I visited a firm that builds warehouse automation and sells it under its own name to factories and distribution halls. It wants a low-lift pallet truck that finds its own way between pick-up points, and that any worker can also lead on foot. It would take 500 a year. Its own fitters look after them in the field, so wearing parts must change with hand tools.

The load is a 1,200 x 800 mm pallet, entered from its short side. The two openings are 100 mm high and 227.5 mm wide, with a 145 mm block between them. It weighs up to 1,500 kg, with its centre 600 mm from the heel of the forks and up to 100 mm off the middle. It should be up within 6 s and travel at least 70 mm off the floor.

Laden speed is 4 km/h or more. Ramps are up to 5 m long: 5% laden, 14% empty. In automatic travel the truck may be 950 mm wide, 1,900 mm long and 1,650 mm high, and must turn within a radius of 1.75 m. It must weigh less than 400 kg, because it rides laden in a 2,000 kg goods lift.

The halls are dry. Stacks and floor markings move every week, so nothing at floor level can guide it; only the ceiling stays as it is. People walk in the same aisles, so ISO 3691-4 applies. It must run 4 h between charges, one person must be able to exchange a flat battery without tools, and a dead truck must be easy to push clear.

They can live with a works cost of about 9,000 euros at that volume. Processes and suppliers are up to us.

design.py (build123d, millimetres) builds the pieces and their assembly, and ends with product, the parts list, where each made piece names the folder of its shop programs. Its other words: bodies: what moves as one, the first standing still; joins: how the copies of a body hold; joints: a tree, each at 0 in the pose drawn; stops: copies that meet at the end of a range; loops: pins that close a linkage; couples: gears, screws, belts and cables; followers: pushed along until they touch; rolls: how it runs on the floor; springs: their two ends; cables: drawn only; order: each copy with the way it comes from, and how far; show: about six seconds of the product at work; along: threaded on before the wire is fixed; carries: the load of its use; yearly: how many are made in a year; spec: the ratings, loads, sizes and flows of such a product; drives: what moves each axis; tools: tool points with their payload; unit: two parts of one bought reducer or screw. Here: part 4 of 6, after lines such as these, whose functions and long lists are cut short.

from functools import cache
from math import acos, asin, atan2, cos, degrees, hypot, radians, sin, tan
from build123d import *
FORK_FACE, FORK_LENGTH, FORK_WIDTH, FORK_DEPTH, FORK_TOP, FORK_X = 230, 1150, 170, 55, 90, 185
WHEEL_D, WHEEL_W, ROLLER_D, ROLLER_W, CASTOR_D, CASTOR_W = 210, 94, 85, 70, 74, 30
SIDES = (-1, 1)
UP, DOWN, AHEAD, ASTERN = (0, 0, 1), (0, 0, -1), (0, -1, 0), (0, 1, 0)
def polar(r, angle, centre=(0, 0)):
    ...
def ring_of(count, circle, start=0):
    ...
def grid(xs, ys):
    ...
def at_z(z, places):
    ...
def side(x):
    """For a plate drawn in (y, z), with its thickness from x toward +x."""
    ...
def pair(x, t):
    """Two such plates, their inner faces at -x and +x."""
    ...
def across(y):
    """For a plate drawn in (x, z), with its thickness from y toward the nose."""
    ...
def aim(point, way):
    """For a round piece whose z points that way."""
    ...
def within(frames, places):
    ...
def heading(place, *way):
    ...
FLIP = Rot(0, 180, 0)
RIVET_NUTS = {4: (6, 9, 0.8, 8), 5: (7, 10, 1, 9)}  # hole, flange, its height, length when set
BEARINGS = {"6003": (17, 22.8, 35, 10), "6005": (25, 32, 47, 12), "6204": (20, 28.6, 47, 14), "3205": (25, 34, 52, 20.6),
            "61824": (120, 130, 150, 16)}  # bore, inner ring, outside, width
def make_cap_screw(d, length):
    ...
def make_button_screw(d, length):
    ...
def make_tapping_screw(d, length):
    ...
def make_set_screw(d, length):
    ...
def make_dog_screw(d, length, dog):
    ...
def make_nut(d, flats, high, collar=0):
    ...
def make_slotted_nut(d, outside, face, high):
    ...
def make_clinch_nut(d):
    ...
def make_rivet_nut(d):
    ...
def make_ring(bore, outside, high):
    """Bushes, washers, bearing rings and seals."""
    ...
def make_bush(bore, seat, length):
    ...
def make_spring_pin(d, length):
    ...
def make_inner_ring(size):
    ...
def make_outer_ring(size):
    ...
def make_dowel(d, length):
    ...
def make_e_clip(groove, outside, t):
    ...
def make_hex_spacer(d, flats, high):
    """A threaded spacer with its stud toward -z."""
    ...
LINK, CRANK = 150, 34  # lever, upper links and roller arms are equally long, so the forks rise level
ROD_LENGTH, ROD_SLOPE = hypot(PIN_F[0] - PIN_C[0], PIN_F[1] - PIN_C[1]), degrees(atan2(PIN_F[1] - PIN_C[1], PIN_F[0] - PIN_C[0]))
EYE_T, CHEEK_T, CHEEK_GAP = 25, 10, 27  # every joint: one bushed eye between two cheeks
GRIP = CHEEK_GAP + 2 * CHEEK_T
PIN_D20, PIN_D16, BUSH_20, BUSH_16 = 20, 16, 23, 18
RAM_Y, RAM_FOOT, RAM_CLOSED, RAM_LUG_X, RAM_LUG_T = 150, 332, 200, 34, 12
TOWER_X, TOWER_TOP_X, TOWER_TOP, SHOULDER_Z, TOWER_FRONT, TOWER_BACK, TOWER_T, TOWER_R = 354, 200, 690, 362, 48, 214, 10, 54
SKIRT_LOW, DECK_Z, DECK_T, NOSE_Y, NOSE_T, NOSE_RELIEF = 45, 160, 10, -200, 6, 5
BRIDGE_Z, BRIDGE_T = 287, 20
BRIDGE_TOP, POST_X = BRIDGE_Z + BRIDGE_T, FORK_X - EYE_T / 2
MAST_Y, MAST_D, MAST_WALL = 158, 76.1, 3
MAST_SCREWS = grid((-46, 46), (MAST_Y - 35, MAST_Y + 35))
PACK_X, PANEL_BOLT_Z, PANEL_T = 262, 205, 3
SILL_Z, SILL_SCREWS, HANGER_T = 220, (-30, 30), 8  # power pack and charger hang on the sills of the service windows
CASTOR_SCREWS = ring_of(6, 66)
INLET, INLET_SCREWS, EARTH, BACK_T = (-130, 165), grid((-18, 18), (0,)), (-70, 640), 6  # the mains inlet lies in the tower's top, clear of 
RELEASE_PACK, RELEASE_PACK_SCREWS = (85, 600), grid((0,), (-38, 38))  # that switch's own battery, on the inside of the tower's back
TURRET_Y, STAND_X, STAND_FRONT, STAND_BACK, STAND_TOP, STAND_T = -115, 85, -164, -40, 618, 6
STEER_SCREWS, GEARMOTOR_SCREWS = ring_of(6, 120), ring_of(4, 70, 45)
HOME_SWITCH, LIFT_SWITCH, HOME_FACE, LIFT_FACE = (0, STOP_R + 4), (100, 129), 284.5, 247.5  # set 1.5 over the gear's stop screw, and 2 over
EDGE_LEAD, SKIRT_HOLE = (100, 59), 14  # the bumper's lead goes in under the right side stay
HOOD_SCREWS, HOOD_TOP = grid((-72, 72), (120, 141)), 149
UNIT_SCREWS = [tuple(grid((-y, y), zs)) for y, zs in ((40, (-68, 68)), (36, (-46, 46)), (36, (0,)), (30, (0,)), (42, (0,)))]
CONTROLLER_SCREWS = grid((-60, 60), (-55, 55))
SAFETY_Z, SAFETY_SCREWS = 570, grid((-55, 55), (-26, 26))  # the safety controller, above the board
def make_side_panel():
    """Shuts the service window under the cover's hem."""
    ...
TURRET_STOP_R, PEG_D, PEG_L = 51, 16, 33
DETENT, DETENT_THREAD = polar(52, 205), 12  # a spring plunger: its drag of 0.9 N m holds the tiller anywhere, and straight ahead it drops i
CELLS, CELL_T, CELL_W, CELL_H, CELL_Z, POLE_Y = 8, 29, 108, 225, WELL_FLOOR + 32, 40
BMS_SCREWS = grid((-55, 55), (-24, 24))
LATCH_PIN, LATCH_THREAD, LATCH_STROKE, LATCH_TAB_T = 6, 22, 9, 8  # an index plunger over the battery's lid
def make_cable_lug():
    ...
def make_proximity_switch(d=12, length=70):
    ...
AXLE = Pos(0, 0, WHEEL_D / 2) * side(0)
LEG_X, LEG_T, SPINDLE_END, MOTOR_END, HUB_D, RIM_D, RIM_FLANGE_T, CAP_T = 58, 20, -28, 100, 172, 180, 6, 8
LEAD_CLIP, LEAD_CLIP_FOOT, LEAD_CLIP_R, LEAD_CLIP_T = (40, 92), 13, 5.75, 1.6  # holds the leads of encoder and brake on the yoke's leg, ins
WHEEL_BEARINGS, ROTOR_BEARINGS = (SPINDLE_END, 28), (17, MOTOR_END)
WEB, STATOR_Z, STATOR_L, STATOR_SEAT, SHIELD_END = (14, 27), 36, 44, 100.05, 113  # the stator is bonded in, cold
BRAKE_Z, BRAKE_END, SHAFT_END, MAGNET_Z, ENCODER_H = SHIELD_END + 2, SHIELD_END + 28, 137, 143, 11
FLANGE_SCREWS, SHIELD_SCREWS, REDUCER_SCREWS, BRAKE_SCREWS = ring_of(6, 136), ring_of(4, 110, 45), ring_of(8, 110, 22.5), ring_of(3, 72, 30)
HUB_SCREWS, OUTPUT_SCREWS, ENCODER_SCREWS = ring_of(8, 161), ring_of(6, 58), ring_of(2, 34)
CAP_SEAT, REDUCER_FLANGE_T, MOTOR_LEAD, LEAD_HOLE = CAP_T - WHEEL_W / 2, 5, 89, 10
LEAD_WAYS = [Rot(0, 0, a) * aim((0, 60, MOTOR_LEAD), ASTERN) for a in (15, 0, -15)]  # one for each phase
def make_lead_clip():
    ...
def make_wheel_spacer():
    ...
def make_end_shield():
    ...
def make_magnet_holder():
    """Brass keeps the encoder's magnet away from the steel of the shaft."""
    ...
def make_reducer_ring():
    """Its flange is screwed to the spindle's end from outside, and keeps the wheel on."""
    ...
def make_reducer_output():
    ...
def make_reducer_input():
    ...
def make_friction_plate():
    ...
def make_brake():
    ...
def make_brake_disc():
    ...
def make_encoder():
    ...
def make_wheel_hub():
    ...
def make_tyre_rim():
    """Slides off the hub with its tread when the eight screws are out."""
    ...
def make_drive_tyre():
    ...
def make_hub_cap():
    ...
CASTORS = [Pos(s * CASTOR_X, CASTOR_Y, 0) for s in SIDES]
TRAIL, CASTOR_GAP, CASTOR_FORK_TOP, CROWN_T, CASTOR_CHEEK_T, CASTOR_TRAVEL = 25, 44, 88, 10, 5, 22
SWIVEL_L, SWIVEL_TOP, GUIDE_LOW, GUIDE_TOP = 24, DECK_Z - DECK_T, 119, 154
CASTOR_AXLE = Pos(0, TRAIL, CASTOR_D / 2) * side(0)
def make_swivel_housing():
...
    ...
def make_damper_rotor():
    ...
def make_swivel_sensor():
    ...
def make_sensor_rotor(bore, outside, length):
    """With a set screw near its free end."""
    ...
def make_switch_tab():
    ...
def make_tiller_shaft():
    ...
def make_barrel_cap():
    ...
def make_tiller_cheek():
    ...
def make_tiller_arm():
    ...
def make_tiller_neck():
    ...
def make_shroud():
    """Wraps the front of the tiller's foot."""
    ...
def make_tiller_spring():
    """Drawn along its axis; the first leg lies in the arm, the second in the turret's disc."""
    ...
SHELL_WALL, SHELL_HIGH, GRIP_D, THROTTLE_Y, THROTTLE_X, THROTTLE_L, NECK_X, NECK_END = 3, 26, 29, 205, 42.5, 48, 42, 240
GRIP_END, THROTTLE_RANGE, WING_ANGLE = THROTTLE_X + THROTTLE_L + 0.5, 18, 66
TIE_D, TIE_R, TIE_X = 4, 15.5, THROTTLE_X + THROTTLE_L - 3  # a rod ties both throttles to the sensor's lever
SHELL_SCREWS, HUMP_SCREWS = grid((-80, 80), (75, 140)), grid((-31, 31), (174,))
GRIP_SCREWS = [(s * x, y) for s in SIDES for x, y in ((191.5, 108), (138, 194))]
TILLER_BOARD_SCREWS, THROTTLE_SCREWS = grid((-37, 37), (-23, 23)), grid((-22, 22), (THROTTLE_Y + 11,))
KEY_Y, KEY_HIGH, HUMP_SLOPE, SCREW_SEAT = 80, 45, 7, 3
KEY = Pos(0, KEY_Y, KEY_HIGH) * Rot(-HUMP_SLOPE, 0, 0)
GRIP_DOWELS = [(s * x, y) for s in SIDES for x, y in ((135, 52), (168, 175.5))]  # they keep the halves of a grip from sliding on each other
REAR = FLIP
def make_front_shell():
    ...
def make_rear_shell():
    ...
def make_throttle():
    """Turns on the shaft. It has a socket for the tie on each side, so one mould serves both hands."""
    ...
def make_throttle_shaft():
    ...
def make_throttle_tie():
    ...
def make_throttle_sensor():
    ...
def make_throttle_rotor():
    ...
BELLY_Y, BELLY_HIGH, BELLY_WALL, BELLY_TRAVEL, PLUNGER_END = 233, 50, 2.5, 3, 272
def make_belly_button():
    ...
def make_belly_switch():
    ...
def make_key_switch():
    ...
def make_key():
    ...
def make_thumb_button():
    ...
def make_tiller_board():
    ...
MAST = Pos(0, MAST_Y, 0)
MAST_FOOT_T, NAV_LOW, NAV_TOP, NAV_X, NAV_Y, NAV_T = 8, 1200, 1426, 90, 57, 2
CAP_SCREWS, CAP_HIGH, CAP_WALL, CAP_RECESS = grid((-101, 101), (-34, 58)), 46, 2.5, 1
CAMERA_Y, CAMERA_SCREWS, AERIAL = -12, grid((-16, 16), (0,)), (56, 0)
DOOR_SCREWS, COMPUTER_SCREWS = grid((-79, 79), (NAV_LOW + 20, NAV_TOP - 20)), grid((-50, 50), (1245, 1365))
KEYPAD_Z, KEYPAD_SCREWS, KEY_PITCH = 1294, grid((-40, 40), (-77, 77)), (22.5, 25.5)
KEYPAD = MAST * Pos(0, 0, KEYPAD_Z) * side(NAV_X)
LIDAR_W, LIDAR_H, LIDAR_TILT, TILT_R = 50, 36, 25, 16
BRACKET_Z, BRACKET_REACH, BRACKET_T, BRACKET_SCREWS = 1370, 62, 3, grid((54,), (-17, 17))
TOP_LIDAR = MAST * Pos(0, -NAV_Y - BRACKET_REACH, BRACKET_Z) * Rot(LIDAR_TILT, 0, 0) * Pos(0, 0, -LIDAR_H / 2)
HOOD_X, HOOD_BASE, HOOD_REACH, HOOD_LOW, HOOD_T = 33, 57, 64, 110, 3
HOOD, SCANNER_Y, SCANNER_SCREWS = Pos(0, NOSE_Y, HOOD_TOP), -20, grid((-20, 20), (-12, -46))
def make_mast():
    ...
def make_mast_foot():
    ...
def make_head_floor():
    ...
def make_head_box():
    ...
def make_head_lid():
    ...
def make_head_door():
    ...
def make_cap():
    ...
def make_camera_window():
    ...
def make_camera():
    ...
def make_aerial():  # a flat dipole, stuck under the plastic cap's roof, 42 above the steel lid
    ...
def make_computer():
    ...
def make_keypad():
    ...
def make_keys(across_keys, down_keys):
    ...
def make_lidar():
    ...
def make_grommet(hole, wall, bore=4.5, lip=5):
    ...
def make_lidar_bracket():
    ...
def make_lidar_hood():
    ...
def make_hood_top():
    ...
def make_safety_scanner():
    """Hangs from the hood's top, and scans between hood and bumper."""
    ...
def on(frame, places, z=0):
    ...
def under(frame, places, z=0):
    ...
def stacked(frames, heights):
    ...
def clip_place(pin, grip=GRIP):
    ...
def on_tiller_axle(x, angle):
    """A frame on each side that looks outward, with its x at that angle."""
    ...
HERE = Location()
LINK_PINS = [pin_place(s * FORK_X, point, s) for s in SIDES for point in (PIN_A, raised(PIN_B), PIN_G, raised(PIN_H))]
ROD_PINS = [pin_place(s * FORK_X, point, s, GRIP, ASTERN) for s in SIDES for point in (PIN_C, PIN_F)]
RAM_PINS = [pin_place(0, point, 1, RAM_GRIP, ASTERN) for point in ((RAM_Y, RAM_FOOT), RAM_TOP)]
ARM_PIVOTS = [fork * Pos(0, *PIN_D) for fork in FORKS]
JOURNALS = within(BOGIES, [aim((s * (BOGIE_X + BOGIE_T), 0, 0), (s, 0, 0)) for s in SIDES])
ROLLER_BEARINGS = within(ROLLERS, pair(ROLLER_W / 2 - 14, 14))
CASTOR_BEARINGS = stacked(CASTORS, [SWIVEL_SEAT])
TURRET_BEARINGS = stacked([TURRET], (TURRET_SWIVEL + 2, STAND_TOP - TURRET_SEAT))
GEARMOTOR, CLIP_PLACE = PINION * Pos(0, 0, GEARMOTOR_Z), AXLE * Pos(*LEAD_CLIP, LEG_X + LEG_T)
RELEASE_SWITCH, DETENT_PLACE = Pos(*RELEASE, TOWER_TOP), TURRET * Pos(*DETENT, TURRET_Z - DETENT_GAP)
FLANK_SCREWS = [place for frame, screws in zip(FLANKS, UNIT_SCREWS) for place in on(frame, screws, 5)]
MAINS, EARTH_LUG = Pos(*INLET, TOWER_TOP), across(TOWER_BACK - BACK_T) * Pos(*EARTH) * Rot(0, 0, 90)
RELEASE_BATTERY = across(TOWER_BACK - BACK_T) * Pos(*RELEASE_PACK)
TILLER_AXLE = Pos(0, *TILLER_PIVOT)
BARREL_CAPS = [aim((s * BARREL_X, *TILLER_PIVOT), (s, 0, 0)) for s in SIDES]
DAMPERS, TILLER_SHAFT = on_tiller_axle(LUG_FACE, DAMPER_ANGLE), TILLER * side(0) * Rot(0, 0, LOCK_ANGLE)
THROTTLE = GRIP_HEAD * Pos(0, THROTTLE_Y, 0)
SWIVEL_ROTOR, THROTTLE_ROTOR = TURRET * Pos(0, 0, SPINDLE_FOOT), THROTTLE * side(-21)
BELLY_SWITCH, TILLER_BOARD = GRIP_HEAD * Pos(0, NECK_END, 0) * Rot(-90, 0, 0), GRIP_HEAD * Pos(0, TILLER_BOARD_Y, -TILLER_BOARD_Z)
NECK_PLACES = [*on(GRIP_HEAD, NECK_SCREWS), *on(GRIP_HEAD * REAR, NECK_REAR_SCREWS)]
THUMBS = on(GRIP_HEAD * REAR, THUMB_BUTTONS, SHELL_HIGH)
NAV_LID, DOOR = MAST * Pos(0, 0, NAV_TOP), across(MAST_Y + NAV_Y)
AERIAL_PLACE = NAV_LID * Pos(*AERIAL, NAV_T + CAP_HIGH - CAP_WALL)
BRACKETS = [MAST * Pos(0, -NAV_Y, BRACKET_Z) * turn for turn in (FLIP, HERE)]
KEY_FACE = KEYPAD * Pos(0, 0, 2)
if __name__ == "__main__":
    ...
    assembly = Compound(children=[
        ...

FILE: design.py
        *[AXLE * p * make_grommet(LEAD_HOLE, 10, 7, 3) for p in LEAD_WAYS],  # Motor grommet
        AXLE * make_end_shield(),  # End shield-1
        *[p * make_cap_screw(5, 20) for p in on(AXLE, SHIELD_SCREWS, SHIELD_END)],  # Shield screw
        AXLE * make_friction_plate(),  # Friction plate-1
        AXLE * make_brake(),  # Brake-1
        AXLE * Pos(0, 0, BRAKE_Z) * make_brake_disc(),  # Brake disc-1
        *[p * make_cap_screw(5, 40) for p in on(AXLE, BRAKE_SCREWS, BRAKE_END)],  # Brake screw
        AXLE * make_magnet_holder(),  # Magnet holder-1
        AXLE * Pos(0, 0, MAGNET_Z) * make_dowel(6, 3),  # Encoder magnet-1
        AXLE * Pos(0, 0, BRAKE_END) * make_encoder(),  # Traction encoder-1
        *[p * make_cap_screw(3, 16) for p in on(AXLE, ENCODER_SCREWS, BRAKE_END + ENCODER_H)],  # Encoder screw
        CLIP_PLACE * make_lead_clip(),  # Lead clip-1
        CLIP_PLACE * Pos(LEAD_CLIP_FOOT, 0, LEAD_CLIP_T) * make_button_screw(5, 10),  # Lead clip screw-1
        AXLE * make_reducer_ring(),  # Reducer ring-1
        AXLE * make_reducer_output(),  # Reducer carrier-1
        AXLE * make_reducer_input(),  # Reducer sun-1
        *[p * make_cap_screw(5, 16) for p in under(AXLE, REDUCER_SCREWS, SPINDLE_END - REDUCER_FLANGE_T)],  # Reducer screw
        *[p * make_inner_ring("61824") for p in stacked([AXLE], WHEEL_BEARINGS)],  # Wheel bearing inner
        *[p * make_outer_ring("61824") for p in stacked([AXLE], WHEEL_BEARINGS)],  # Wheel bearing outer
        AXLE * Pos(0, 0, WHEEL_BEARINGS[0] + BEARINGS["61824"][3]) * make_wheel_spacer(),  # Wheel spacer-1
        AXLE * make_wheel_hub(),  # Wheel hub-1
        AXLE * make_tyre_rim(),  # Tyre rim-1
        AXLE * make_drive_tyre(),  # Drive tyre-1
        AXLE * Pos(0, 0, -WHEEL_W / 2) * make_hub_cap(),  # Hub cap-1
        *[p * make_cap_screw(6, 25) for p in under(AXLE, HUB_SCREWS, -WHEEL_W / 2 - RIM_FLANGE_T)],  # Hub screw
        *[p * make_cap_screw(8, 20) for p in under(AXLE, OUTPUT_SCREWS, -WHEEL_W / 2)],  # Carrier screw
        *[p * make_swivel_housing() for p in CASTORS],  # Swivel housing
        *[p * make_castor_guide() for p in CASTORS],  # Castor guide
        *[p * make_castor_spring() for p in stacked(CASTORS, [CASTOR_FORK_TOP])],  # Castor spring
        *[p * make_cap_screw(6, 20) for castor in CASTORS for p in on(castor, CASTOR_SCREWS, DECK_Z)],  # Castor screw
        *[p * make_inner_ring("3205") for p in CASTOR_BEARINGS],  # Castor bearing inner
        *[p * make_outer_ring("3205") for p in CASTOR_BEARINGS],  # Castor bearing outer
        *[p * make_castor_stem() for p in CASTORS],  # Castor stem
        *[p * make_ring(13, 24, 2.5) for p in stacked(CASTORS, [GUIDE_TOP])],  # Castor washer
        *[p * make_nut(12, 18, 10.8, 3.6) for p in stacked(CASTORS, [GUIDE_TOP + 2.5])],  # Castor nut
        *[p * make_castor_crown() for p in CASTORS],  # Castor crown
        *[p * make_castor_cheek() for p in within(CASTORS, pair(CASTOR_GAP / 2, CASTOR_CHEEK_T))],  # Castor cheek
        *[p * CASTOR_AXLE * make_castor_wheel() for p in CASTORS],  # Castor wheel
        *[p * CASTOR_AXLE * make_castor_sleeve() for p in CASTORS],  # Castor sleeve
        *[p * CASTOR_AXLE * Pos(0, 0, CASTOR_GAP / 2 + CASTOR_CHEEK_T) * make_cap_screw(12, 70) for p in CASTORS],  # Castor axle screw
        *[p * CASTOR_AXLE * Pos(0, 0, -CASTOR_GAP / 2 - CASTOR_CHEEK_T) * FLIP * make_nut(12, 18, 10.8, 3.6) for p in CASTORS],  # Castor axle nut
        RAISED * across(FORK_FACE) * make_carriage_plate(),  # Carriage plate-1
        *[RAISED * p * make_carriage_rib() for p in pair(POST_X, EYE_T)],  # Carriage rib
        *[p * make_cross_bar() for p in stacked([RAISED], BAR_ZS)],  # Cross bar
        *[RAISED * p * make_ram_bracket() for p in pair(RAM_LUG_X, RAM_LUG_T)],  # Ram bracket
        *[p * make_fork() for p in FORKS],  # Fork
        *[p * make_fork_rib() for p in within(FORKS, pair(FORK_RIB_X, FORK_RIB_T))],  # Fork rib
        *[p * make_heel_gusset() for p in within(FORKS, pair(FORK_RIB_X, FORK_RIB_T))],  # Heel gusset
        *[p * make_tip_plate() for p in stacked(FORKS, [FORK_TOP - FORK_T])],  # Tip plate
        *[p * make_tip_band() for p in FORKS],  # Tip band
        *[p * make_pivot_boss() for p in within(ARM_PIVOTS, pair(FORK_WIDTH / 2 - FORK_T - BOSS_L, BOSS_L))],  # Pivot boss
        *[p * side(0) * make_arm_pin() for p in ARM_PIVOTS],  # Arm pin
        *[p * Pos(s * ARM_PIN_LOCK, 0, -LOCK_GROOVE / 2 - 10) * FLIP * make_dog_screw(LOCK_SCREW, 10, 4) for p in ARM_PIVOTS for s in SIDES],  # Arm set screw
        *[LEVER * Pos(s * FORK_X, 0, 0) * p * make_lever_plate() for s in SIDES for p in CHEEKS],  # Lever plate
        LEVER * Pos(0, *TORQUE_TUBE) * side(0) * make_torque_tube(),  # Torque tube-1
        *[p * side(0) * make_spacer() for p in (*(LEVER * Pos(s * FORK_X, *LEVER_SPACER) for s in SIDES), *(link * Pos(0, LINK / 2, 0) for link in LINKS))],  # Spacer
        *[p * make_link_plate() for p in within(LINKS, CHEEKS)],  # Link plate
        *[p * make_pin(PIN_D20, GRIP) for p in LINK_PINS],  # Link pin
        *[clip_place(p) * make_e_clip(*CLIP) for p in LINK_PINS],  # Link clip
        *[p * make_pin(PIN_D16, GRIP) for p in ROD_PINS],  # Rod pin
        *[clip_place(p) * make_e_clip(*CLIP) for p in ROD_PINS],  # Rod clip
        *[p * side(-EYE_T / 2) * make_push_rod() for p in RODS],  # Push rod
        *[p * side(-EYE_T / 2) * make_rod_eye() for p in RODS],  # Rod eye
        *[p * Pos(0, y, 0) * side(-EYE_T / 2) * make_bush(PIN_D16, BUSH_16, EYE_T) for p in RODS for y in (0, ROD_LENGTH)],  # Rod bush
        *[p * Rot(-90, 0, 0) * make_adjusting_stud() for p in RODS],  # Adjusting stud
        *[p * aim((0, ROD_START, 0), AHEAD) * make_nut(16, 24, ADJUSTING_NUT_H) for p in RODS],  # Adjusting nut
        *[p * aim((0, EYE_END, 0), ASTERN) * make_nut(16, 24, ADJUSTING_NUT_H) for p in RODS],  # Eye nut
        *[p * make_arm_plate() for p in within(ARMS, pair(ARM_X, ARM_T))],  # Arm plate
        *[p * make_arm_ear() for p in within(ARMS, CHEEKS)],  # Arm ear
        *[p * side(0) * make_arm_tube() for p in ARMS],  # Arm tube
        *[p * make_bush(PIN_D20, BUSH_20, EYE_T) for p in within(ARMS, pair(ARM_TUBE_X - EYE_T, EYE_T))],  # Arm bush
        *[arm * Pos(0, LINK, 0) * p * make_bush(PIN_D16, BUSH_16, ARM_T) for arm in ARMS for p in pair(ARM_X, ARM_T)],  # Bogie bush
        *[p * make_bogie_plate() for p in within(BOGIES, pair(BOGIE_X, BOGIE_T))],  # Bogie plate
        *[arm * Pos(0, *BOGIE_STOP) * p * make_dowel(BOGIE_STOP_D, 20) for arm in ARMS for p in pair(ARM_X + ARM_T - 20, 20)],  # Bogie stop pin
        *[p * make_ring(12.02, PIN_D16 - PIN_PLAY, JOURNAL_L) for p in JOURNALS],  # Bogie journal
        *[p * make_cap_screw(12, 25) for p in stacked(JOURNALS, [JOURNAL_L])],  # Bogie screw
        *[p * side(0) * make_roller_axle() for p in ROLLERS],  # Roller axle
        *[p * Pos(s * AXLE_LOCK, 0, -18) * make_spring_pin(5, 36) for p in ROLLERS for s in SIDES],  # Axle spring pin
        *[p * make_ring(20.1, 28, 1.5) for p in within(ROLLERS, pair(ROLLER_W / 2, 1.5))],  # Roller shim
        *[p * make_inner_ring("6204") for p in ROLLER_BEARINGS],  # Roller bearing inner
        *[p * make_outer_ring("6204") for p in ROLLER_BEARINGS],  # Roller bearing outer
        *[p * side(0) * make_roller_core() for p in ROLLERS],  # Roller core
        *[p * side(0) * make_roller_tyre() for p in ROLLERS],  # Roller tyre
        RAM * make_ram_barrel(),  # Ram barrel-1
        RAM * make_gland(),  # Ram gland-1
        RAM * make_wiper(),  # Wiper seal-1

        RAM * Pos(0, 0, ROD_GUIDE[0] + 0.1) * make_guide_strip(PISTON_ROD_D + 0.04, ROD_GUIDE[1]),  # Rod guide strip-1
        RAM * RAISED * make_piston(),  # Ram piston-1
        RAM * RAISED * Pos(0, 0, SEAL[0] + 0.4) * make_ring(BARREL_BORE - 8.6, BARREL_BORE + 0.8, SEAL[1] - 0.8),  # Piston seal-1
        RAM * RAISED * Pos(0, 0, PISTON_GUIDE[0] + 0.1) * make_guide_strip(BARREL_BORE - 2 * GUIDE_T, PISTON_GUIDE[1]),  # Piston guide strip-1
        RAM * aim((PORT_FACE, 0, PORT_Z), (1, 0, 0)) * make_hose_fitting(),  # Hose fitting-1
        *[p * make_pin(PIN_D20, RAM_GRIP) for p in RAM_PINS],  # Ram pin
        *[clip_place(p, RAM_GRIP) * make_e_clip(*CLIP) for p in RAM_PINS],  # Ram clip
        PACK * make_power_pack(),  # Power pack-1
        CHARGER * make_charger(),  # Charger-1
        *[p * make_cap_screw(6, 20) for frame in (CHARGER, PACK) for p in on(frame, grid(SILL_SCREWS, (-TOWER_T / 2,)), SILL_Z + HANGER_T)],  # Sill screw
        *[p * make_side_panel() for p in (Rot(0, 0, 180) * across(PANEL_T - TOWER_FRONT), across(TOWER_FRONT))],  # Side panel
        *[aim((s * PACK_X, TOWER_FRONT - PANEL_T, PANEL_BOLT_Z), AHEAD) * make_button_screw(8, 25) for s in SIDES],  # Bulkhead screw
        RELEASE_SWITCH * make_key_switch(),  # Brake release switch-1
        RELEASE_SWITCH * Pos(0, 0, -TOWER_T) * FLIP * make_slotted_nut(19, 26, 25, 4),  # Release switch ring-1
        MAINS * make_mains_inlet(),  # Mains inlet-1
        *[p * make_button_screw(3, 8) for p in on(MAINS, INLET_SCREWS, 3)],  # Inlet screw
        EARTH_LUG * make_cable_lug(),  # Earth lug-1
        EARTH_LUG * Pos(0, 0, 2) * make_cap_screw(5, 8),  # Earth screw-1
        FLANKS[0] * make_flanged_unit((96, 152), (92, 120), 48, UNIT_SCREWS[0]),  # Traction inverter-1
        FLANKS[1] * make_flanged_unit((86, 106), (82, 76), 30, UNIT_SCREWS[1]),  # Steering drive-1
        FLANKS[2] * make_flanged_unit((86, 44), (54, 42), 50, UNIT_SCREWS[2]),  # Main contactor-1
        FLANKS[3] * make_flanged_unit((74, 46), (46, 44), 24, UNIT_SCREWS[3]),  # Horn-1
        FLANKS[4] * make_flanged_unit((98, 30), (68, 28), 42, UNIT_SCREWS[4]),  # Fuse box-1
        SAFETY * make_flanged_unit((124, 72), (96, 68), 24, tuple(SAFETY_SCREWS)),  # Safety controller-1
        RELEASE_BATTERY * make_flanged_unit((58, 92), (56, 62), 38, tuple(RELEASE_PACK_SCREWS)),  # Release battery-1
        *[p * make_cap_screw(5, 10) for p in (*FLANK_SCREWS, *on(SAFETY, SAFETY_SCREWS, 5), *on(RELEASE_BATTERY, RELEASE_PACK_SCREWS, 5))],  # Unit screw
        *[p * make_hex_spacer(3, 5.5, SPACER_H) for p in on(CONTROLLER, CONTROLLER_SCREWS)],  # Board spacer
        CONTROLLER * Pos(0, 0, SPACER_H) * make_controller_board(),  # Controller board-1
        *[p * make_button_screw(3, 6) for p in on(CONTROLLER, CONTROLLER_SCREWS, SPACER_H + BOARD_T)],  # Board screw
        TURRET * Pos(0, 0, TURRET_SWIVEL) * make_turret_housing(),  # Turret housing-1
        *[p * make_cap_screw(6, 20) for p in on(TURRET, CASTOR_SCREWS, STAND_TOP + 10)],  # Turret screw
        *[p * make_inner_ring("6005") for p in TURRET_BEARINGS],  # Turret bearing inner
        *[p * make_outer_ring("6005") for p in TURRET_BEARINGS],  # Turret bearing outer
        TURRET * make_turret_spindle(),  # Turret spindle-1
        TURRET_BEARINGS[0] * FLIP * make_slotted_nut(25, 38, 31, 9),  # Turret locknut-1
        TURRET * Pos(0, 0, TURRET_SWIVEL) * make_swivel_sensor(),  # Swivel sensor-1
        SWIVEL_ROTOR * make_sensor_rotor(20, 33.9, 23),  # Swivel sensor rotor-1
        SWIVEL_ROTOR * aim((0, 16, 3.5), ASTERN) * make_set_screw(3, 6),  # Swivel set screw-1
        *[p * make_cap_screw(4, 30) for p in under(TURRET, SENSOR_SCREWS, TURRET_SWIVEL - 24)],  # Sensor screw
        TURRET * Pos(0, 0, TURRET_Z) * make_turret_disc(),  # Turret disc-1
        *[p * make_turret_lug() for p in pair(LUG_X, CHEEK_T)],  # Turret lug
        DETENT_PLACE * make_detent_plunger(),  # Detent plunger-1
        DETENT_PLACE * make_detent_nose(),  # Detent nose-1
        TURRET * Pos(0, TURRET_STOP_R, STAND_TOP + 1) * make_turret_peg(),  # Turret peg-1
        *[p * make_switch_tab() for p in stacked(ANGLE_SWITCHES, SWITCH_TAB[:1])],  # Switch tab
        *[p * make_proximity_switch(8, SWITCH_L) for p in ANGLE_SWITCHES],  # Tiller angle switch
        *[p * make_nut(8, 13, 4) for p in stacked(ANGLE_SWITCHES, SWITCH_TAB[1:])],  # Angle switch nut
        TILLER_SHAFT * make_tiller_shaft(),  # Tiller shaft-1
        *[TILLER_SHAFT * aim((LOCK_FLAT + 25, 0, s * (TILLER_W + CHEEK_T) / 2), (1, 0, 0)) * make_set_screw(6, 25) for s in SIDES],  # Tiller set screw
        *[p * make_tiller_damper() for p in DAMPERS],  # Tiller damper
        *[p * make_damper_rotor() for p in on_tiller_axle(LUG_FACE, LOCK_ANGLE + TILLER_LEAN)],  # Tiller damper rotor
        *[p * make_button_screw(4, 8) for damper in DAMPERS for p in on(damper, ring_of(2, 2 * DAMPER_EAR_R), DAMPER_EAR_T)],  # Damper screw
        *[p * make_barrel_cap() for p in BARREL_CAPS],  # Barrel cap
        *[p * make_button_screw(6, 16) for p in stacked(BARREL_CAPS, [CAP_SCREW_Z])],  # Barrel screw
        TILLER * side(0) * make_tiller_spring(),  # Tiller spring-1
        *[TILLER * p * make_tiller_cheek() for p in pair(TILLER_W / 2, CHEEK_T)],  # Tiller cheek
        *[TILLER_AXLE * p * make_bush(PIN_D20, BUSH_20, CHEEK_T) for p in pair(LUG_X, CHEEK_T)],  # Tiller bush
        TILLER * Pos(0, 0, TILLER_STOP_R) * side(-TILLER_STOP_L / 2) * make_dowel(TILLER_STOP_D, TILLER_STOP_L),  # Tiller stop pin-1
        TILLER * make_tiller_arm(),  # Tiller arm-1
        TILLER * Pos(0, 0, TILLER_KNEE) * Rot(2 * MITRE, 0, 0) * make_tiller_neck(),  # Tiller neck-1
        TILLER * make_shroud(),  # Tiller shroud-1
        *[TILLER * aim((x, -TILLER_DEPTH / 2, z), AHEAD) * make_rivet_nut(4) for x, z in SHROUD_TOP],  # Shroud nut
        *[TILLER * aim((x, SHROUD_Y - SHROUD_T, z), AHEAD) * make_button_screw(4, 10) for x, z in SHROUD_TOP],  # Shroud screw
        *[TILLER * p * make_button_screw(4, 8) for p in SHROUD_FEET],  # Shroud foot screw
        GRIP_HEAD * make_front_shell(),  # Front shell-1
        GRIP_HEAD * REAR * make_rear_shell(),  # Rear shell-1
        *[p * make_rivet_nut(5) for p in stacked(NECK_PLACES, [TILLER_DEPTH / 2])],  # Neck nut
        *[p * make_button_screw(5, 16) for p in stacked(NECK_PLACES, [SHELL_HIGH])],  # Neck screw
        *[p * make_dowel(4, 20) for p in on(GRIP_HEAD, GRIP_DOWELS, -10.5)],  # Grip dowel
        *[p * make_tapping_screw(3.5, 13) for p in on(GRIP_HEAD, [*SHELL_SCREWS, *HUMP_SCREWS], SCREW_SEAT)],  # Shell screw
        *[p * make_tapping_screw(2.9, 9.5) for p in on(GRIP_HEAD, GRIP_SCREWS, SCREW_SEAT)],  # Grip screw
        TILLER_BOARD * make_tiller_board(),  # Tiller board-1
        *[p * make_tapping_screw(2.9, 9.5) for p in (*on(TILLER_BOARD, TILLER_BOARD_SCREWS, BOARD_T), *on(GRIP_HEAD, THROTTLE_SCREWS, -7.5))],  # Inner screw
        THROTTLE * make_throttle_sensor(),  # Throttle sensor-1
        THROTTLE_ROTOR * make_throttle_rotor(),  # Throttle sensor rotor-1
        THROTTLE * Pos(0, -TIE_R, 0) * side(0) * make_throttle_tie(),  # Throttle tie-1
        THROTTLE * side(0) * make_throttle_shaft(),  # Throttle shaft-1
        *[THROTTLE * Plane((s * THROTTLE_X, 0, 0), x_dir=(0, *polar(1, -WING_ANGLE)), z_dir=(s, 0, 0)).location * make_throttle() for s in SIDES],  # Throttle
        BELLY_SWITCH * make_belly_switch(),  # Belly switch-1
        BELLY_SWITCH * Pos(0, 0, -8) * make_dowel(6, PLUNGER_END - NECK_END + 8),  # Belly switch plunger-1
        BELLY_SWITCH * make_nut(12, 18, 6),  # Belly switch nut-1
        BELLY_SWITCH * Pos(0, 0, BELLY_Y - NECK_END) * make_belly_button(),  # Belly button-1
        GRIP_HEAD * KEY * make_key_switch(),  # Key switch-1
        GRIP_HEAD * KEY * make_key(),  # Key-1
        GRIP_HEAD * KEY * Pos(0, 0, -SHELL_WALL) * FLIP * make_slotted_nut(19, 26, 25, 4),  # Key switch ring-1
        *[p * make_thumb_button() for p in THUMBS],  # Thumb button
        *[p * FLIP * make_nut(12, 18, 6) for p in stacked(THUMBS, [-SHELL_WALL])],  # Thumb button nut
        MAST * Pos(0, 0, TOWER_TOP) * make_mast_foot(),  # Mast foot-1
        MAST * make_mast(),  # Mast-1
        *[p * make_cap_screw(10, 35) for p in on(HERE, MAST_SCREWS, TOWER_TOP + MAST_FOOT_T)],  # Mast screw
        *[p * make_nut(10, 16, 8.4, 3) for p in under(HERE, MAST_SCREWS, TOWER_TOP - TOWER_T)],  # Mast nut
        MAST * Pos(0, 0, NAV_LOW) * make_head_floor(),  # Head floor-1
        MAST * make_head_box(),  # Head box-1
        NAV_LID * make_head_lid(),  # Head lid-1
        Pos(0, NAV_T, 0) * DOOR * make_head_door(),  # Head door-1
        *[p * make_clinch_nut(4) for p in on(DOOR, DOOR_SCREWS, NAV_T)],  # Door nut
        *[p * make_button_screw(4, 8) for p in under(DOOR, DOOR_SCREWS, -NAV_T)],  # Door screw
        DOOR * make_computer(),  # Vision computer-1
        *[p * make_button_screw(4, 10) for p in under(DOOR, COMPUTER_SCREWS, -NAV_T)],  # Computer screw
        NAV_LID * Pos(0, CAMERA_Y) * make_camera(),  # Ceiling camera-1
        *[p * make_button_screw(3, 8) for p in on(NAV_LID * Pos(0, CAMERA_Y), CAMERA_SCREWS, NAV_T)],  # Camera screw
        AERIAL_PLACE * make_aerial(),  # Aerial-1
        NAV_LID * Pos(0, 0, NAV_T) * make_cap(),  # Head cap-1
        NAV_LID * Pos(0, CAMERA_Y, NAV_T + CAP_HIGH - CAP_RECESS - CAP_WALL - 2) * make_camera_window(),  # Camera window-1
        *[p * make_tapping_screw(3.5, 13) for p in under(NAV_LID, CAP_SCREWS)],  # Cap screw
        KEYPAD * make_keypad(),  # Keypad-1
        KEY_FACE * Pos(0, -14) * make_keys(3, 4),  # Keypad keys-1
        KEY_FACE * Pos(-22.5, 53) * make_keys(1, 1),  # Start key-1
        KEY_FACE * Pos(20, 53) * make_keys(1, 1),  # Task display-1
        *[p * make_clinch_nut(3) for p in under(KEYPAD, KEYPAD_SCREWS, -NAV_T)],  # Keypad nut
        *[p * make_button_screw(3, 6) for p in on(KEY_FACE, KEYPAD_SCREWS)],  # Keypad screw
        *[p * make_grommet(12, NAV_T) for p in (aim((0, MAST_Y - NAV_Y, BRACKET_Z), AHEAD), NAV_LID * Pos(*AERIAL, NAV_T))],  # Head grommet
        aim((-TOWER_X, *EDGE_LEAD), (-1, 0, 0)) * make_grommet(SKIRT_HOLE, TOWER_T),  # Skirt grommet-1
        *[p * make_lidar_bracket() for p in BRACKETS],  # Lidar bracket
        *[p * aim((x, NAV_T, z), ASTERN) * make_clinch_nut(4) for p in BRACKETS for x, z in BRACKET_SCREWS],  # Bracket nut
        *[p * aim((x, -BRACKET_T, z), AHEAD) * make_button_screw(4, 8) for p in BRACKETS for x, z in BRACKET_SCREWS],  # Bracket screw
        *[TOP_LIDAR * aim((s * (LIDAR_W / 2 + BRACKET_T), y, LIDAR_H / 2), (s, 0, 0)) * make_button_screw(5, 8) for s in SIDES for y in (0, TILT_R)],  # Tilt screw
        TOP_LIDAR * make_lidar(),  # Lidar-1
        HOOD * Pos(0, SCANNER_Y) * make_safety_scanner(),  # Safety scanner-1
        Pos(0, NOSE_Y, 0) * make_lidar_hood(),  # Lidar hood-1
        HOOD * make_hood_top(),  # Hood top-1
        *[p * make_button_screw(4, 10) for p in on(HOOD, SCANNER_SCREWS, HOOD_T)],  # Scanner screw
        *[aim((x, NOSE_Y - HOOD_T, z), AHEAD) * make_button_screw(6, 10) for x, z in HOOD_SCREWS],  # Hood screw
    ])


# ---------------------------------------------------------------- the product
def each(name, count, first=1):
    return [f"{name}-{k}" for k in range(first, first + count)]


def of(k, *kinds):
    """The copies of the k-th like unit (from 0); a kind is a name, or (name, copies in each unit)."""
    kinds = [kind if isinstance(kind, tuple) else (kind, 1) for kind in kinds]
    return [copy for name, count in kinds for copy in each(name, count, k * count + 1)]


def made(material, finish, *names):
    return {name: {"folder": name.lower().replace(" ", "_").replace("-", "_"), "material": material, "finish": finish} for name in names}


def stock(size, *names, **more):
    return {name: {"bought": size, **more} for name in names}


def unit(what, finish, material, grams, *names, **more):
    return stock(what, *names, finish=finish, material=material, grams=grams, **more)


def thread(male, d, pitch, start, end):
    return {"male": male, "d": d, "pitch": pitch, "from": list(start), "to": list(end)}


def tapped(d, pitch, mouths, way, depth):
    return [thread(False, d, pitch, mouth, [m + w * depth for m, w in zip(mouth, way)]) for mouth in mouths]


def axial(male, d, pitch, z0, z1):
    return [thread(male, d, pitch, (0, 0, z0), (0, 0, z1))]


def joined(how, first, *others):
    return [[first, other, how] for other in others]


def paired(how, firsts, seconds):
    return [[a, b, how] for a, b in zip(firsts, seconds)]


def put(copies, way=None, travel=60, **more):
    step = {"put": [copies] if isinstance(copies, str) else copies, **more}
    return {**step, "from": list(way), "travel": travel} if way else step


def group(name, *steps):
    return {"group": name, "steps": list(steps)}


def hinge(name, on_body, moves, point, axis, span=None, **more):
    return {"name": name, "type": "hinge", "on": on_body, "moves": moves, "at": list(point), "axis": list(axis), **({"range": list(span)} if span else {}), **more}


S235, S355, C45, DC01, ALU = "mild steel S235", "structural steel S355", "steel C45", "steel DC01", "aluminium 6061-T6"
BLACK, GREY, RED, ZINC, TYRE = "#1f2023 paint", "#2e3136 paint", "#d9261a plastic", "zinc steel", "#d9a521 plastic"
DARK = "#202124 plastic"
LEFT, RIGHT = (-1, 0, 0), (1, 0, 0)
OUT, IN, HANDS = (LEFT, RIGHT), (RIGHT, LEFT), ("right", "left")  # the truck's right hand is at -x
HEAD_FRONT, HEAD_REAR, HEAD_ALONG = heading(GRIP_HEAD, *UP), heading(GRIP_HEAD, *DOWN), heading(GRIP_HEAD, *ASTERN)
REDUCER, GEARMOTOR_NAME = "planetary reducer 24:1, 100 mm, 200 N m peak", "brushless motor 24 V 200 W 3000 rpm with planetary gearhead 64:1 and absolute encoder"
MOTOR, BRAKE = "frameless permanent-magnet motor 24 V 900 W 3000 rpm, 100 x 44", "spring-applied electromagnetic brake 24 V 20 W 8 N m"
CASTOR_WHEEL, KEYPAD_NAME, STOP_NAME = "castor wheel 74 x 30, polyurethane, with ball bearings and sleeve", "keypad 5 V with 12 keys, start key and display", "emergency stop button 22 mm, two break contacts, with guard"
DRIVE_TYRE = "bolt-on drive tyre 210 x 94, cast polyurethane 93 Shore A on a steel rim, 1000 kg"
BELLY_NAME, THROTTLE_NAME, SWIVEL_NAME = "plunger switch M12 with return spring", "throttle Hall sensor 5 V with centring spring", "hollow-shaft absolute encoder 5 V"
DAMPER_NAME, DETENT_NAME = "rotary disc damper 47 mm, 2 N m at 20 rpm", "spring plunger M12 x 26 with acetal nose and thread lock, spring 70 to 110 N, stroke 3"
LATCH_NAME = "index plunger M12 x 1.5 with return spring, pin 6, stroke 9, with rest position"

PIECES = {
    **made(S355, BLACK, "Bridge", "Pivot post", "Ram lug", "Yoke plate", "Yoke leg", "Kingpin", "Carriage plate", "Carriage rib", "Cross bar", "Ram bracket", "Fork",
           "Fork rib", "Heel gusset", "Tip plate", "Tip band", "Pivot boss", "Lever plate", "Torque tube", "Spacer", "Link plate", "Push rod", "Rod eye", "Arm plate", "Arm ear",
           "Bogie plate", "Turret spindle", "Turret disc", "Turret lug", "Turret peg", "Switch tab", "Tiller cheek", "Ram barrel"),
    **made("structural steel S690", BLACK, "Arm tube"),
    **made(S235, GREY, "Tower", "Tower back", "Stop plate", "Latch tab", "Guard sheet", "Guard rim"),
    **made(S235, BLACK, "Stand", "Stand top", "Bulkhead", "Side panel", "Deck", "Nose wall", "Skirt", "Bumper tab", "Bumper rail", "Front stay", "Side stay", "Roof tab", "Fascia bar",
           "Well stool", "Battery well", "Well back", "Battery floor", "Battery rib", "Battery handle", "Tiller arm", "Tiller neck", "Mast foot", "Mast", "Head floor", "Lidar hood", "Hood top"),
    **made(DC01, BLACK, "Roof strip", "Fascia", "Battery case", "Battery back", "Battery lid", "Tiller shroud", "Head box", "Head lid", "Head door", "Lidar bracket"),
    **made(S355, ZINC, "Castor stem", "Castor crown", "Castor cheek"),
    **made(C45, "blackened steel", "Steering housing", "Steering gear", "Steering pinion", "Pinion housing", "Motor housing", "Swivel housing", "Turret housing", "Ram gland"),
    **made(S235, "blackened steel", "Wheel hub", "Wheel spacer", "Hub cap", "Roller core"),
    **made("alloy steel 42CrMo4", "blackened steel", "Link pin", "Rod pin", "Ram pin", "Arm pin", "Roller axle", "Tiller shaft", "Rotor shaft",
           "Adjusting stud"),  # the studs are tempered to at least 650 MPa
    **made(C45, "chrome", "Ram piston"),
    **made("stainless steel 303", "stainless steel", "Throttle shaft", "Throttle tie"),
    **made("brass C360", "brass", "Magnet holder"),
    **made(ALU, "aluminium", "End shield"),
    **made(ALU, BLACK, "Barrel cap"),
    **made("aluminium 5052-H32", "aluminium", "Rating plate"),
    **made("copper", "copper", "Bus bar"),
    **made("TPU", TYRE, "Roller tyre"),
    **made("phosphor bronze", "bronze", "Castor guide"),
    **made("foam", "black rubber", "Cell pad", "End pad", "Back pad", "Back strip", "Hold-down pad"),
    **made("PC V0", DARK, "Cell separator", "Cell liner"), **made("ABS V0", DARK, "Cell shelf"),
    **made("ABS", RED, "Cover", "Head cap", "Throttle", "Belly button"),
    **made("PA6-GF30", "#2c2d30 plastic", "Front shell", "Rear shell"),
    **made("acrylic", "clear", "Camera window"),
    **made("FR4", "green plastic", "Controller board", "Tiller board"),
    **unit("torsion spring, wire 5, 35 outside, 10 coils, 6.7 N m a radian, wound up 34 degrees when fitted", "blackened steel", "spring steel", 160, "Tiller spring"),
    **stock("ISO4762 M3x16", "Encoder screw"), **stock("ISO4762 M4x10", "Socket screw", "Plug screw"), **stock("ISO4762 M4x30", "Sensor screw"),
    **stock("ISO4762 M5x8", "Pole screw", "Earth screw"), **stock("ISO4762 M5x10", "Unit screw"), **stock("ISO4762 M5x20", "Shield screw"),
    **stock("ISO4762 M5x16", "Reducer screw"), **stock("ISO4762 M5x40", "Brake screw"), **stock("ISO4762 M5x45", "Steering motor screw"),
    **stock("ISO4762 M6x20", "Turret screw", "Castor screw", "Sill screw"), **stock("ISO4762 M6x25", "Hub screw"),
    **stock("ISO7380 M6x16", "Barrel screw", finish="blackened steel"),
    **stock("ISO4762 M8x16", "Gear stop screw"), **stock("ISO4762 M8x20", "Well screw", "Carrier screw"), **stock("ISO4762 M8x30", "Gear screw", "Motor flange screw"),
    **stock("ISO4762 M10x16", "Steering stop screw"), **stock("ISO4762 M10x30", "Steering housing screw"), **stock("ISO4762 M10x35", "Mast screw"),
    **stock("ISO4762 M12x25", "Bogie screw"), **stock("ISO4762 M12x70", "Castor axle screw"),
    **stock("ISO7380 M3x6", "Board screw", "Keypad screw"), **stock("ISO7380 M3x8", "Management unit screw", "Camera screw", "Inlet screw"),
    **stock("ISO7380 M4x8", "Lid screw", "Door screw", "Bracket screw", "Shroud foot screw", "Damper screw"), **stock("ISO7380 M4x10", "Computer screw", "Shroud screw", "Scanner screw"),
    **stock("ISO7380 M5x8", "Tilt screw", "Guard screw"), **stock("ISO7380 M5x10", "Roof screw", "Lead clip screw"), **stock("ISO7380 M5x16", "Neck screw", finish="blackened steel"),
    **stock("ISO7380 M6x8", "Fascia screw"), **stock("ISO7380 M6x10", "Handle screw", "Hood screw"), **stock("ISO7380 M6x12", "Cover screw"),
    **stock("ISO7380 M8x8", "Blanking screw"), **stock("ISO7380 M8x16", "Bumper screw"), **stock("ISO7380 M8x25", "Bulkhead screw", finish="blackened steel"),
    **stock("TAPPING 2.9x9.5", "Grip screw", "Inner screw"), **stock("TAPPING 3.5x13", "Shell screw", "Cap screw"),
    **stock("ISO4026 M3x6", "Swivel set screw"), **stock("ISO4026 M6x25", "Tiller set screw"),
    **unit("set screw with dog point ISO 4028, M6 x 10", "blackened steel", C45, 2, "Arm set screw", threads=axial(True, LOCK_SCREW, 1, 0, -7)),
    **stock("STANDOFF M5x10", "Guard standoff"), **stock("NYLON M8", "Guard slide washer"), **unit("large washer ISO 7093, M5", ZINC, S235, 1.5, "Guard keeper washer"),
    **unit("circlip DIN 471, 25 x 1.2", "blackened steel", "spring steel", 2, "Pinion circlip", flexible=True),
    **unit("cable clip DIN 3016, 8 x 12, rubber-lined", ZINC, DC01, 5, "Lead clip"),
    **stock("ISO4035 M16", "Adjusting nut"), **stock("ISO4035 M16x1.5", "Eye nut"),
    **stock("ISO4035 M8x1", "Angle switch nut"), **stock("ISO4035 M12x1", "Belly switch nut", "Thumb button nut", "Proximity switch nut"),
    **stock("ISO7040 M10", "Mast nut"), **stock("ISO7040 M12", "Castor nut", "Castor axle nut"),
    **stock("ISO7089 M6", "Cover washer"), **stock("ISO7089 M8", "Bumper washer"), **stock("ISO7089 M12", "Castor washer"),
    **stock("CLINCH M3", "Keypad nut"), **stock("CLINCH M4", "Socket nut", "Lid nut", "Door nut", "Bracket nut"),
    **stock("DIN6799 12", "Link clip", "Rod clip", "Ram clip"), **stock("MAGNET 6x3", "Encoder magnet"),
    **stock("ISO2338 4x20", "Grip dowel"), **stock("ISO2338 8x20", "Bogie stop pin"),
    **unit("rivet nut M4, flat head", ZINC, S235, 1, "Shroud nut", threads=axial(False, 4, 0.7, -3, -RIVET_NUTS[4][3])),
    **unit("rivet nut M5, flat head", ZINC, S235, 2, "Neck nut", threads=axial(False, 5, 0.8, -3, -RIVET_NUTS[5][3])),
    **stock("BEARING 6003", "Rotor bearing inner", "Rotor bearing outer"), **stock("BEARING 6204", "Roller bearing inner", "Roller bearing outer"),
    **stock("BEARING 6005", "Turret bearing inner", "Turret bearing outer", "Pinion bearing inner", "Pinion bearing outer"),
    **unit("double-row ball bearing 3205-2RS, 25 x 52 x 20.6", "steel", "bearing steel 100Cr6", 90, "Castor bearing inner", "Castor bearing outer"),
    **unit("conical compression spring, wire 5.6, 78 to 38 outside, 3 active coils, 48 free, 36 fitted, pitched for a constant 20 N/mm", ZINC, "spring steel", 150, "Castor spring"),
    **unit("ball bearing 61824-2RS C3, 120 x 150 x 16", "steel", "bearing steel 100Cr6", 270, "Wheel bearing inner", "Wheel bearing outer"),
    **unit("taper roller bearing 32010, 50 x 80 x 20", "steel", "bearing steel 100Cr6", 185, "Steering bearing cup", "Steering bearing cone"),
    **unit("spring pin ISO 8752, 5 x 36", "blackened steel", "spring steel", 4, "Axle spring pin"),
    **unit("parallel key DIN 6885, 4 x 4 x 16", "steel", C45, 2, "Shaft key"),
    **unit("wave washer for bearing 6003, 2.5 free, 0.8 fitted", "blackened steel", "spring steel", 1, "Wave washer"),
    **unit("Nilos ring 32010 XAV", ZINC, DC01, 9, "Nilos ring"),
    **unit("hardened dowel pin ISO 8734, 10 x 100", "steel", "bearing steel 100Cr6", 61, "Tiller stop pin"),
    **unit("PTFE-lined plain bush 20 x 23 x 25", "bronze", "phosphor bronze", 20, "Frame bush", "Arm bush"),  # bronze-backed; they run dry, and bear 140 MPa in slow motion
    **unit("PTFE-lined plain bush 20 x 23 x 10", "bronze", "phosphor bronze", 8, "Tiller bush"),
    **unit("PTFE-lined plain bush 16 x 18 x 25", "bronze", "phosphor bronze", 10, "Rod bush"),
    **unit("PTFE-lined plain bush 16 x 18 x 12", "bronze", "phosphor bronze", 5, "Bogie bush"),
    **unit("shim ring DIN 988, 20 x 28 x 1.5", "steel", C45, 4, "Roller shim"),
    **unit("hardened inner ring IR 12 x 16 x 13", "steel", "bearing steel 100Cr6", 9, "Bogie journal"),
    **unit("self-locking nut KMK 10, M50 x 1.5", "steel", C45, 160, "Kingpin locknut", threads=axial(False, 50, 1.5, 0, 14)),
    **unit("self-locking nut KMK 5, M25 x 1.5", "steel", C45, 30, "Turret locknut", threads=axial(False, 25, 1.5, 0, 9)),
    **unit("ring nut M22 x 1", DARK, "PA6", 3, "Stop button ring", threads=axial(False, 22, 1, 0, 6)),
    **unit("plastic locknut M16 x 1.5", DARK, "PA6", 2, "Lamp nut", threads=axial(False, 16, 1.5, 0, 6)),
    **unit("ring nut M19 x 1", "brass", "brass C360", 6, "Key switch ring", "Release switch ring", threads=axial(False, 19, 1, 0, 4)),
    **unit("hexagon spacer M3 x 8, male and female", "brass", "brass C360", 2, "Board spacer", threads=[*axial(True, 3, 0.5, 0, -5), *axial(False, 3, 0.5, 8, 2)]),
    **unit("cable grommet 12 x 2, for 4 mm", "black rubber", "rubber NR", 1, "Head grommet"),
    **unit("cable grommet 14 x 10, for 4 mm", "black rubber", "rubber NR", 2, "Skirt grommet"),

    **unit("cable grommet 10 x 10, for 7 mm", "black rubber", "rubber EPDM", 1, "Motor grommet"),
    **unit("safety edge 32 x 38, four-wire switching strip with 8k2 end resistor, trips after 4, overtravel 22", "black rubber", "rubber EPDM", 1000, "Safety edge"),
    **unit("safety laser scanner 24 V 6 W, type 3, PL d, two OSSD outputs, switched fields to 3 m, 60 ms", "#17181a plastic", "PC", 700, "Safety scanner",
           threads=tapped(4, 0.7, [(x, y - SCANNER_Y, 0) for x, y in SCANNER_SCREWS], DOWN, 8)),
    **unit("safety controller 24 V 4 W, PL d, with speed monitor, 8k2 edge input, two-channel inputs and two force-guided contacts 6 A, 15 ms", "#f0cb12 plastic", "PC V0", 260,
           "Safety controller"),
    **unit("key switch 19 mm, two changeover contacts 24 V 3 A, the key trapped when turned", "blackened steel", "zinc", 45, "Brake release switch", threads=axial(True, 19, 1, 0, -14)),
    **unit("LiFePO4 battery 25.6 V 0.6 Ah, 8 cells, with protection, charge limiter and fuse 2 A", DARK, "ABS V0", 220, "Release battery"),
    **unit(DAMPER_NAME, ZINC, DC01, 42, "Tiller damper"), **unit(DAMPER_NAME, DARK, "PA6-GF30", 3, "Tiller damper rotor"),
    **unit(DETENT_NAME, "blackened steel", C45, 16, "Detent plunger", threads=axial(True, DETENT_THREAD, 1.75, 0, -DETENT_L)),
    **unit(DETENT_NAME, "#e8e6df plastic", "acetal (POM)", 0.5, "Detent nose"),
    **unit(LATCH_NAME, "blackened steel", C45, 20, "Battery latch", threads=axial(True, 12, 1.5, 0, -LATCH_THREAD)), **unit(LATCH_NAME, DARK, "stainless steel 303", 14, "Battery latch pin"),
    **unit("inductive proximity switch M12, 24 V, 4 mm range", "steel", "brass C360", 35, "Proximity switch", threads=axial(True, 12, 1, 0, 70)),
    **unit(STOP_NAME, "#f0cb12 plastic", "PA6", 60, "Stop button guard", threads=axial(True, 22, 1, 0, -12)), **unit(STOP_NAME, RED, "PA6", 20, "Emergency stop button"),
    **unit("LED side lamp 24 V 1 W", "#f1e9e2 plastic", "PC", 40, "Side lamp", threads=axial(True, 16, 1.5, 0, -22)),
    **unit("battery socket 160 A with signal contacts", DARK, "PA6-GF30 V0", 90, "Battery socket"),
    **unit("battery plug 160 A with signal contacts", DARK, "PA6-GF30 V0", 80, "Battery plug"),
    **unit("LiFePO4 battery cell 3.2 V 60 Ah", "#2f62b0 plastic", "aluminium 3003-H14", 1180, "Cell",
           threads=tapped(5, 0.8, at_z(CELL_H + 6, grid((0,), (-POLE_Y, POLE_Y))), DOWN, 9)),
    **unit("cable lug 16 mm2, M5", "copper", "copper", 5, "Cable lug"),
    **unit("battery management and protection unit, 8 cells, 120 A, 200 A for 10 s, with balancer, thermistor and CAN", "aluminium", ALU, 220, "Battery management unit",
           threads=tapped(3, 0.5, at_z(0, BMS_SCREWS), DOWN, 8)),
    **unit(GEARMOTOR_NAME, BLACK, ALU, 2500, "Steering motor", threads=tapped(5, 0.8, at_z(0, GEARMOTOR_SCREWS), UP, 12)),
    **unit(GEARMOTOR_NAME, "steel", "alloy steel 42CrMo4", 80, "Steering motor shaft"),
    **unit(MOTOR, "copper", "electrical steel M270-35A", 1550, "Traction stator"), **unit(MOTOR, "steel", "electrical steel M270-35A", 670, "Traction rotor"),
    **unit(BRAKE, ZINC, S235, 820, "Brake", threads=tapped(3, 0.5, at_z(BRAKE_END, ENCODER_SCREWS), DOWN, 8)), **unit(BRAKE, "blackened steel", S235, 90, "Brake disc"),
    **unit("friction plate 84 x 2 for an 8 N m brake, hardened", "steel", C45, 75, "Friction plate"),
    **unit("magnetic encoder 5 V, 12 bit, two independent channels", DARK, "PBT-GF30", 20, "Traction encoder"),
    **unit(REDUCER, "steel", "alloy steel 42CrMo4", 2000, "Reducer ring"),
    **unit(REDUCER, "steel", "alloy steel 42CrMo4", 880, "Reducer carrier", threads=tapped(8, 1.25, at_z(CAP_SEAT, OUTPUT_SCREWS), UP, 16)),
    **unit(REDUCER, "steel", "alloy steel 42CrMo4", 90, "Reducer sun"),
    **unit(CASTOR_WHEEL, TYRE, "TPU", 330, "Castor wheel"), **unit(CASTOR_WHEEL, ZINC, S235, 80, "Castor sleeve"),
    **unit(DRIVE_TYRE, TYRE, "TPU", 1030, "Drive tyre"), **unit(DRIVE_TYRE, "blackened steel", S235, 1950, "Tyre rim"),
    **unit("piston U-seal 45 x 37, polyurethane", "#2f62b0 plastic", "TPU", 4, "Piston seal"), **unit("wiper seal 36 x 44 x 5 / 8, ISO 6195 A", "black rubber", "rubber NBR", 3, "Wiper seal"),
    **unit("guide strip 9.5 x 1.5, PTFE with bronze", "bronze", "PTFE", 5, "Rod guide strip", flexible=True),
    **unit("guide strip 3.8 x 1.5, PTFE with bronze", "bronze", "PTFE", 2, "Piston guide strip", flexible=True),
    **unit("hose fitting M10 x 1 with captive seal and flow limiter", ZINC, C45, 25, "Hose fitting", threads=axial(True, 10, 1, 0, -8)),
    **unit("hydraulic power pack 24 V 800 W, 2 l/min, 140 bar, with check, relief and lowering valves, start contactor and fuse 80 A", "aluminium", ALU, 7800, "Power pack",
           threads=tapped(8, 1.25, [(0, 0, PANEL_BOLT_Z)], ASTERN, 16)),
    **unit("charger 24 V 20 A with drive-inhibit contact", "aluminium", ALU, 1600, "Charger", threads=tapped(8, 1.25, [(0, 0, PANEL_BOLT_Z)], ASTERN, 16)),
    **unit("traction inverter 24 V 120 A with CAN and enable input", DARK, ALU, 1100, "Traction inverter"),
    **unit("steering servo drive 24 V 25 A with CAN and enable input", DARK, ALU, 350, "Steering drive"),
    **unit("main contactor 24 V 125 A, 200 A for a minute, with auxiliary contact", DARK, "PBT-GF30 V0", 430, "Main contactor"), **unit("horn 24 V 10 W", DARK, "ABS", 90, "Horn"),
    **unit("fuse box: main fuse 125 A slow, blade fuses 30 A, 30 A and 7.5 A, and a minus bar", DARK, "PBT-GF30 V0", 160, "Fuse box"),
    **unit("mains inlet IEC 60320 C14 with fuse 6.3 A and sprung flap", DARK, "PA6 V0", 18, "Mains inlet"), **unit("ring terminal M5", "copper", "copper", 2, "Earth lug"),
    **unit(SWIVEL_NAME, DARK, ALU, 120, "Swivel sensor"), **unit(SWIVEL_NAME, "aluminium", ALU, 25, "Swivel sensor rotor",
        threads=tapped(3, 0.5, [(0, 17, 3.5)], AHEAD, 7)),
    **unit("inductive proximity switch M8, 24 V, 2 mm range", "steel", "stainless steel 303", 8, "Tiller angle switch", threads=axial(True, 8, 1, 0, SWITCH_L)),
    **unit(THROTTLE_NAME, DARK, "PBT-GF30", 22, "Throttle sensor"), **unit(THROTTLE_NAME, "aluminium", ALU, 10, "Throttle sensor rotor"),
    **unit(BELLY_NAME, "steel", "brass C360", 20, "Belly switch", threads=axial(True, 12, 1, -3, 11)),
    **unit(BELLY_NAME, "steel", "stainless steel 303", 8, "Belly switch plunger"),
    **unit("key switch 19 mm, 24 V", "blackened steel", "zinc", 45, "Key switch", threads=axial(True, 19, 1, 0, -14)),
    **unit("key switch 19 mm, 24 V", "chrome", "brass C260", 9, "Key"),
    **unit("push button 12 mm, 24 V", "#55585c plastic", "PA6", 6, "Thumb button", threads=axial(True, 12, 1, 0, -12)),
    **unit("vision computer 24 V 15 W with inertial sensor and radio", "aluminium", ALU, 650, "Vision computer",
           threads=tapped(4, 0.7, at_z(0, COMPUTER_SCREWS), UP, 10)),
    **unit("camera 5 V 2 W with infrared light", DARK, ALU, 90, "Ceiling camera", threads=tapped(3, 0.5, at_z(0, CAMERA_SCREWS), DOWN, 8)),
    **unit("self-adhesive flat aerial 2.4 GHz, 46 x 10, with coaxial lead and U.FL plug", DARK, "FR4", 3, "Aerial"),
    **unit(KEYPAD_NAME, BLACK, ALU, 180, "Keypad"), **unit(KEYPAD_NAME, "#8fc3cc plastic", "PC", 18, "Keypad keys"),
    **unit(KEYPAD_NAME, "#8cc641 plastic", "PC", 2, "Start key"), **unit(KEYPAD_NAME, "#b5b7ba plastic", "PC", 2, "Task display"),
    **unit("2D lidar 24 V 2 W", "#17181a plastic", "PC", 170, "Lidar",
           threads=[t for s in SIDES for t in tapped(5, 0.8, [(s * LIDAR_W / 2, y, LIDAR_H / 2) for y in (0, TILT_R)], (-s, 0, 0), 8)]),
}
PIECES["Ram barrel"]["threads"] = axial(False, GLAND_THREAD, 1.5, BARREL_TOP, GLAND_Z + 4)
PIECES["Ram gland"]["threads"] = axial(True, GLAND_THREAD, 1.5, GLAND_Z, GLAND_HEAD - 3)
PIECES["Bridge"]["threads"] = tapped(12, 1, at_z(BRIDGE_T, (HOME_SWITCH, LIFT_SWITCH)), DOWN, BRIDGE_T)
PIECES["Adjusting stud"]["threads"] = [*axial(True, 16, STUD_PITCHES[0], STUD_ENDS[0], STUD_HEXAGON[0] - 3), *axial(True, 16, STUD_PITCHES[1], STUD_ENDS[1], STUD_HEXAGON[1] + 4)]
PIECES["Rod eye"]["threads"] = tapped(16, STUD_PITCHES[0], [(EYE_END, 0, EYE_T / 2)], LEFT, 28)
PIECES["Push rod"]["threads"] = tapped(16, STUD_PITCHES[1], [(ROD_START, 0, EYE_T / 2)], RIGHT, 30)

BODIES = {
    "chassis": ["Bridge-1"],
    "yoke": of(0, "Kingpin", "Yoke plate", "Yoke leg", "Steering gear", ("Gear screw", 5), "Gear stop screw", ("Steering bearing cone", 2), ("Nilos ring", 2),
               "Kingpin locknut", "Motor housing", ("Motor flange screw", 6), "Traction stator", ("Rotor bearing outer", 2), "End shield", ("Shield screw", 4), "Brake",
               ("Brake screw", 3), "Traction encoder", ("Encoder screw", 2), "Reducer ring", ("Reducer screw", 8), ("Wheel bearing inner", 2), "Wheel spacer", "Wave washer",
               "Friction plate", ("Motor grommet", 3), "Lead clip", "Lead clip screw"),
    "pinion": of(0, "Steering pinion", "Steering motor shaft", ("Pinion bearing inner", 2), "Pinion circlip"),
    "drive wheel": of(0, "Wheel hub", "Tyre rim", "Drive tyre", "Hub cap", ("Hub screw", 8), ("Carrier screw", 6), "Reducer carrier", ("Wheel bearing outer", 2)),
    "rotor": of(0, "Rotor shaft", "Traction rotor", ("Rotor bearing inner", 2), ("Shaft key", 2), "Brake disc", "Magnet holder", "Encoder magnet", "Reducer sun"),
    "lever": [*of(0, ("Lever plate", 4), "Torque tube", ("Spacer", 2)), *(f"Link {part}-{n}" for part in ("pin", "clip") for n in (1, 2, 5, 6)),
              *(f"Rod {part}-{n}" for part in ("pin", "clip") for n in (1, 3))],
    "carriage": [*of(0, "Carriage plate", ("Carriage rib", 2), ("Cross bar", 2), ("Ram bracket", 2), ("Fork", 2), ("Fork rib", 4), ("Tip plate", 2), ("Tip band", 2),
                     ("Heel gusset", 4), ("Pivot boss", 4), ("Arm pin", 2), ("Arm set screw", 4)),
                 *(f"Frame bush-{n}" for n in (2, 4, 6, 8)), "Ram pin-2", "Ram clip-2"],
    "guard": of(0, "Guard sheet", "Guard rim", ("Guard standoff", 4), ("Guard slide washer", 4), ("Guard keeper washer", 4), ("Guard screw", 4)),
    "ram": of(0, "Ram barrel", "Ram gland", "Wiper seal", "Rod guide strip", "Hose fitting"),
    "piston": of(0, "Ram piston", "Piston seal", "Piston guide strip"),
    "battery latch": ["Battery latch pin-1"],
    "battery": of(0, "Battery floor", "Battery case", "Battery back", "Battery rib", "Battery plug", ("Plug screw", 2), "Cell pad", ("Cell", CELLS), ("Bus bar", CELLS - 1),
                  ("Cable lug", 2), ("Pole screw", 2 * CELLS), "Battery lid", "Battery management unit", ("Management unit screw", 4), "Battery handle",
                  ("Handle screw", 2), ("Lid screw", 4), ("Lid nut", 4), ("End pad", 2), "Back pad", ("Back strip", 2), "Hold-down pad", "Cell shelf", "Cell liner",
                  ("Cell separator", CELLS - 1)),
    "turret": of(0, "Turret spindle", "Turret disc", ("Turret lug", 2), ("Turret bearing inner", 2), "Turret locknut", "Swivel sensor rotor", "Swivel set screw",
                 "Turret peg", ("Switch tab", 2), ("Tiller angle switch", 2), ("Angle switch nut", 2), ("Tiller bush", 2), ("Tiller damper", 2), ("Damper screw", 4), "Tiller spring"),
    "detent": ["Detent nose-1"],
    "tiller": of(0, "Tiller arm", "Tiller neck", ("Tiller cheek", 2), "Tiller shaft", ("Tiller set screw", 2), ("Tiller damper rotor", 2), ("Barrel cap", 2), ("Barrel screw", 2),
                 "Tiller stop pin", "Tiller shroud", ("Shroud screw", 2), ("Shroud foot screw", 2), "Front shell",
                 "Rear shell", ("Shroud nut", 2), ("Neck nut", 6), ("Neck screw", 6), ("Shell screw", 6), ("Grip dowel", 4), ("Grip screw", 4), "Tiller board",
                 ("Inner screw", 6), "Throttle shaft", "Throttle sensor", "Belly switch", "Belly switch nut", "Key switch", "Key", "Key switch ring", ("Thumb button", 4), ("Thumb button nut", 4)),
    "throttle": of(0, "Throttle tie", ("Throttle", 2), "Throttle sensor rotor"),
    "belly button": of(0, "Belly button", "Belly switch plunger"),
}
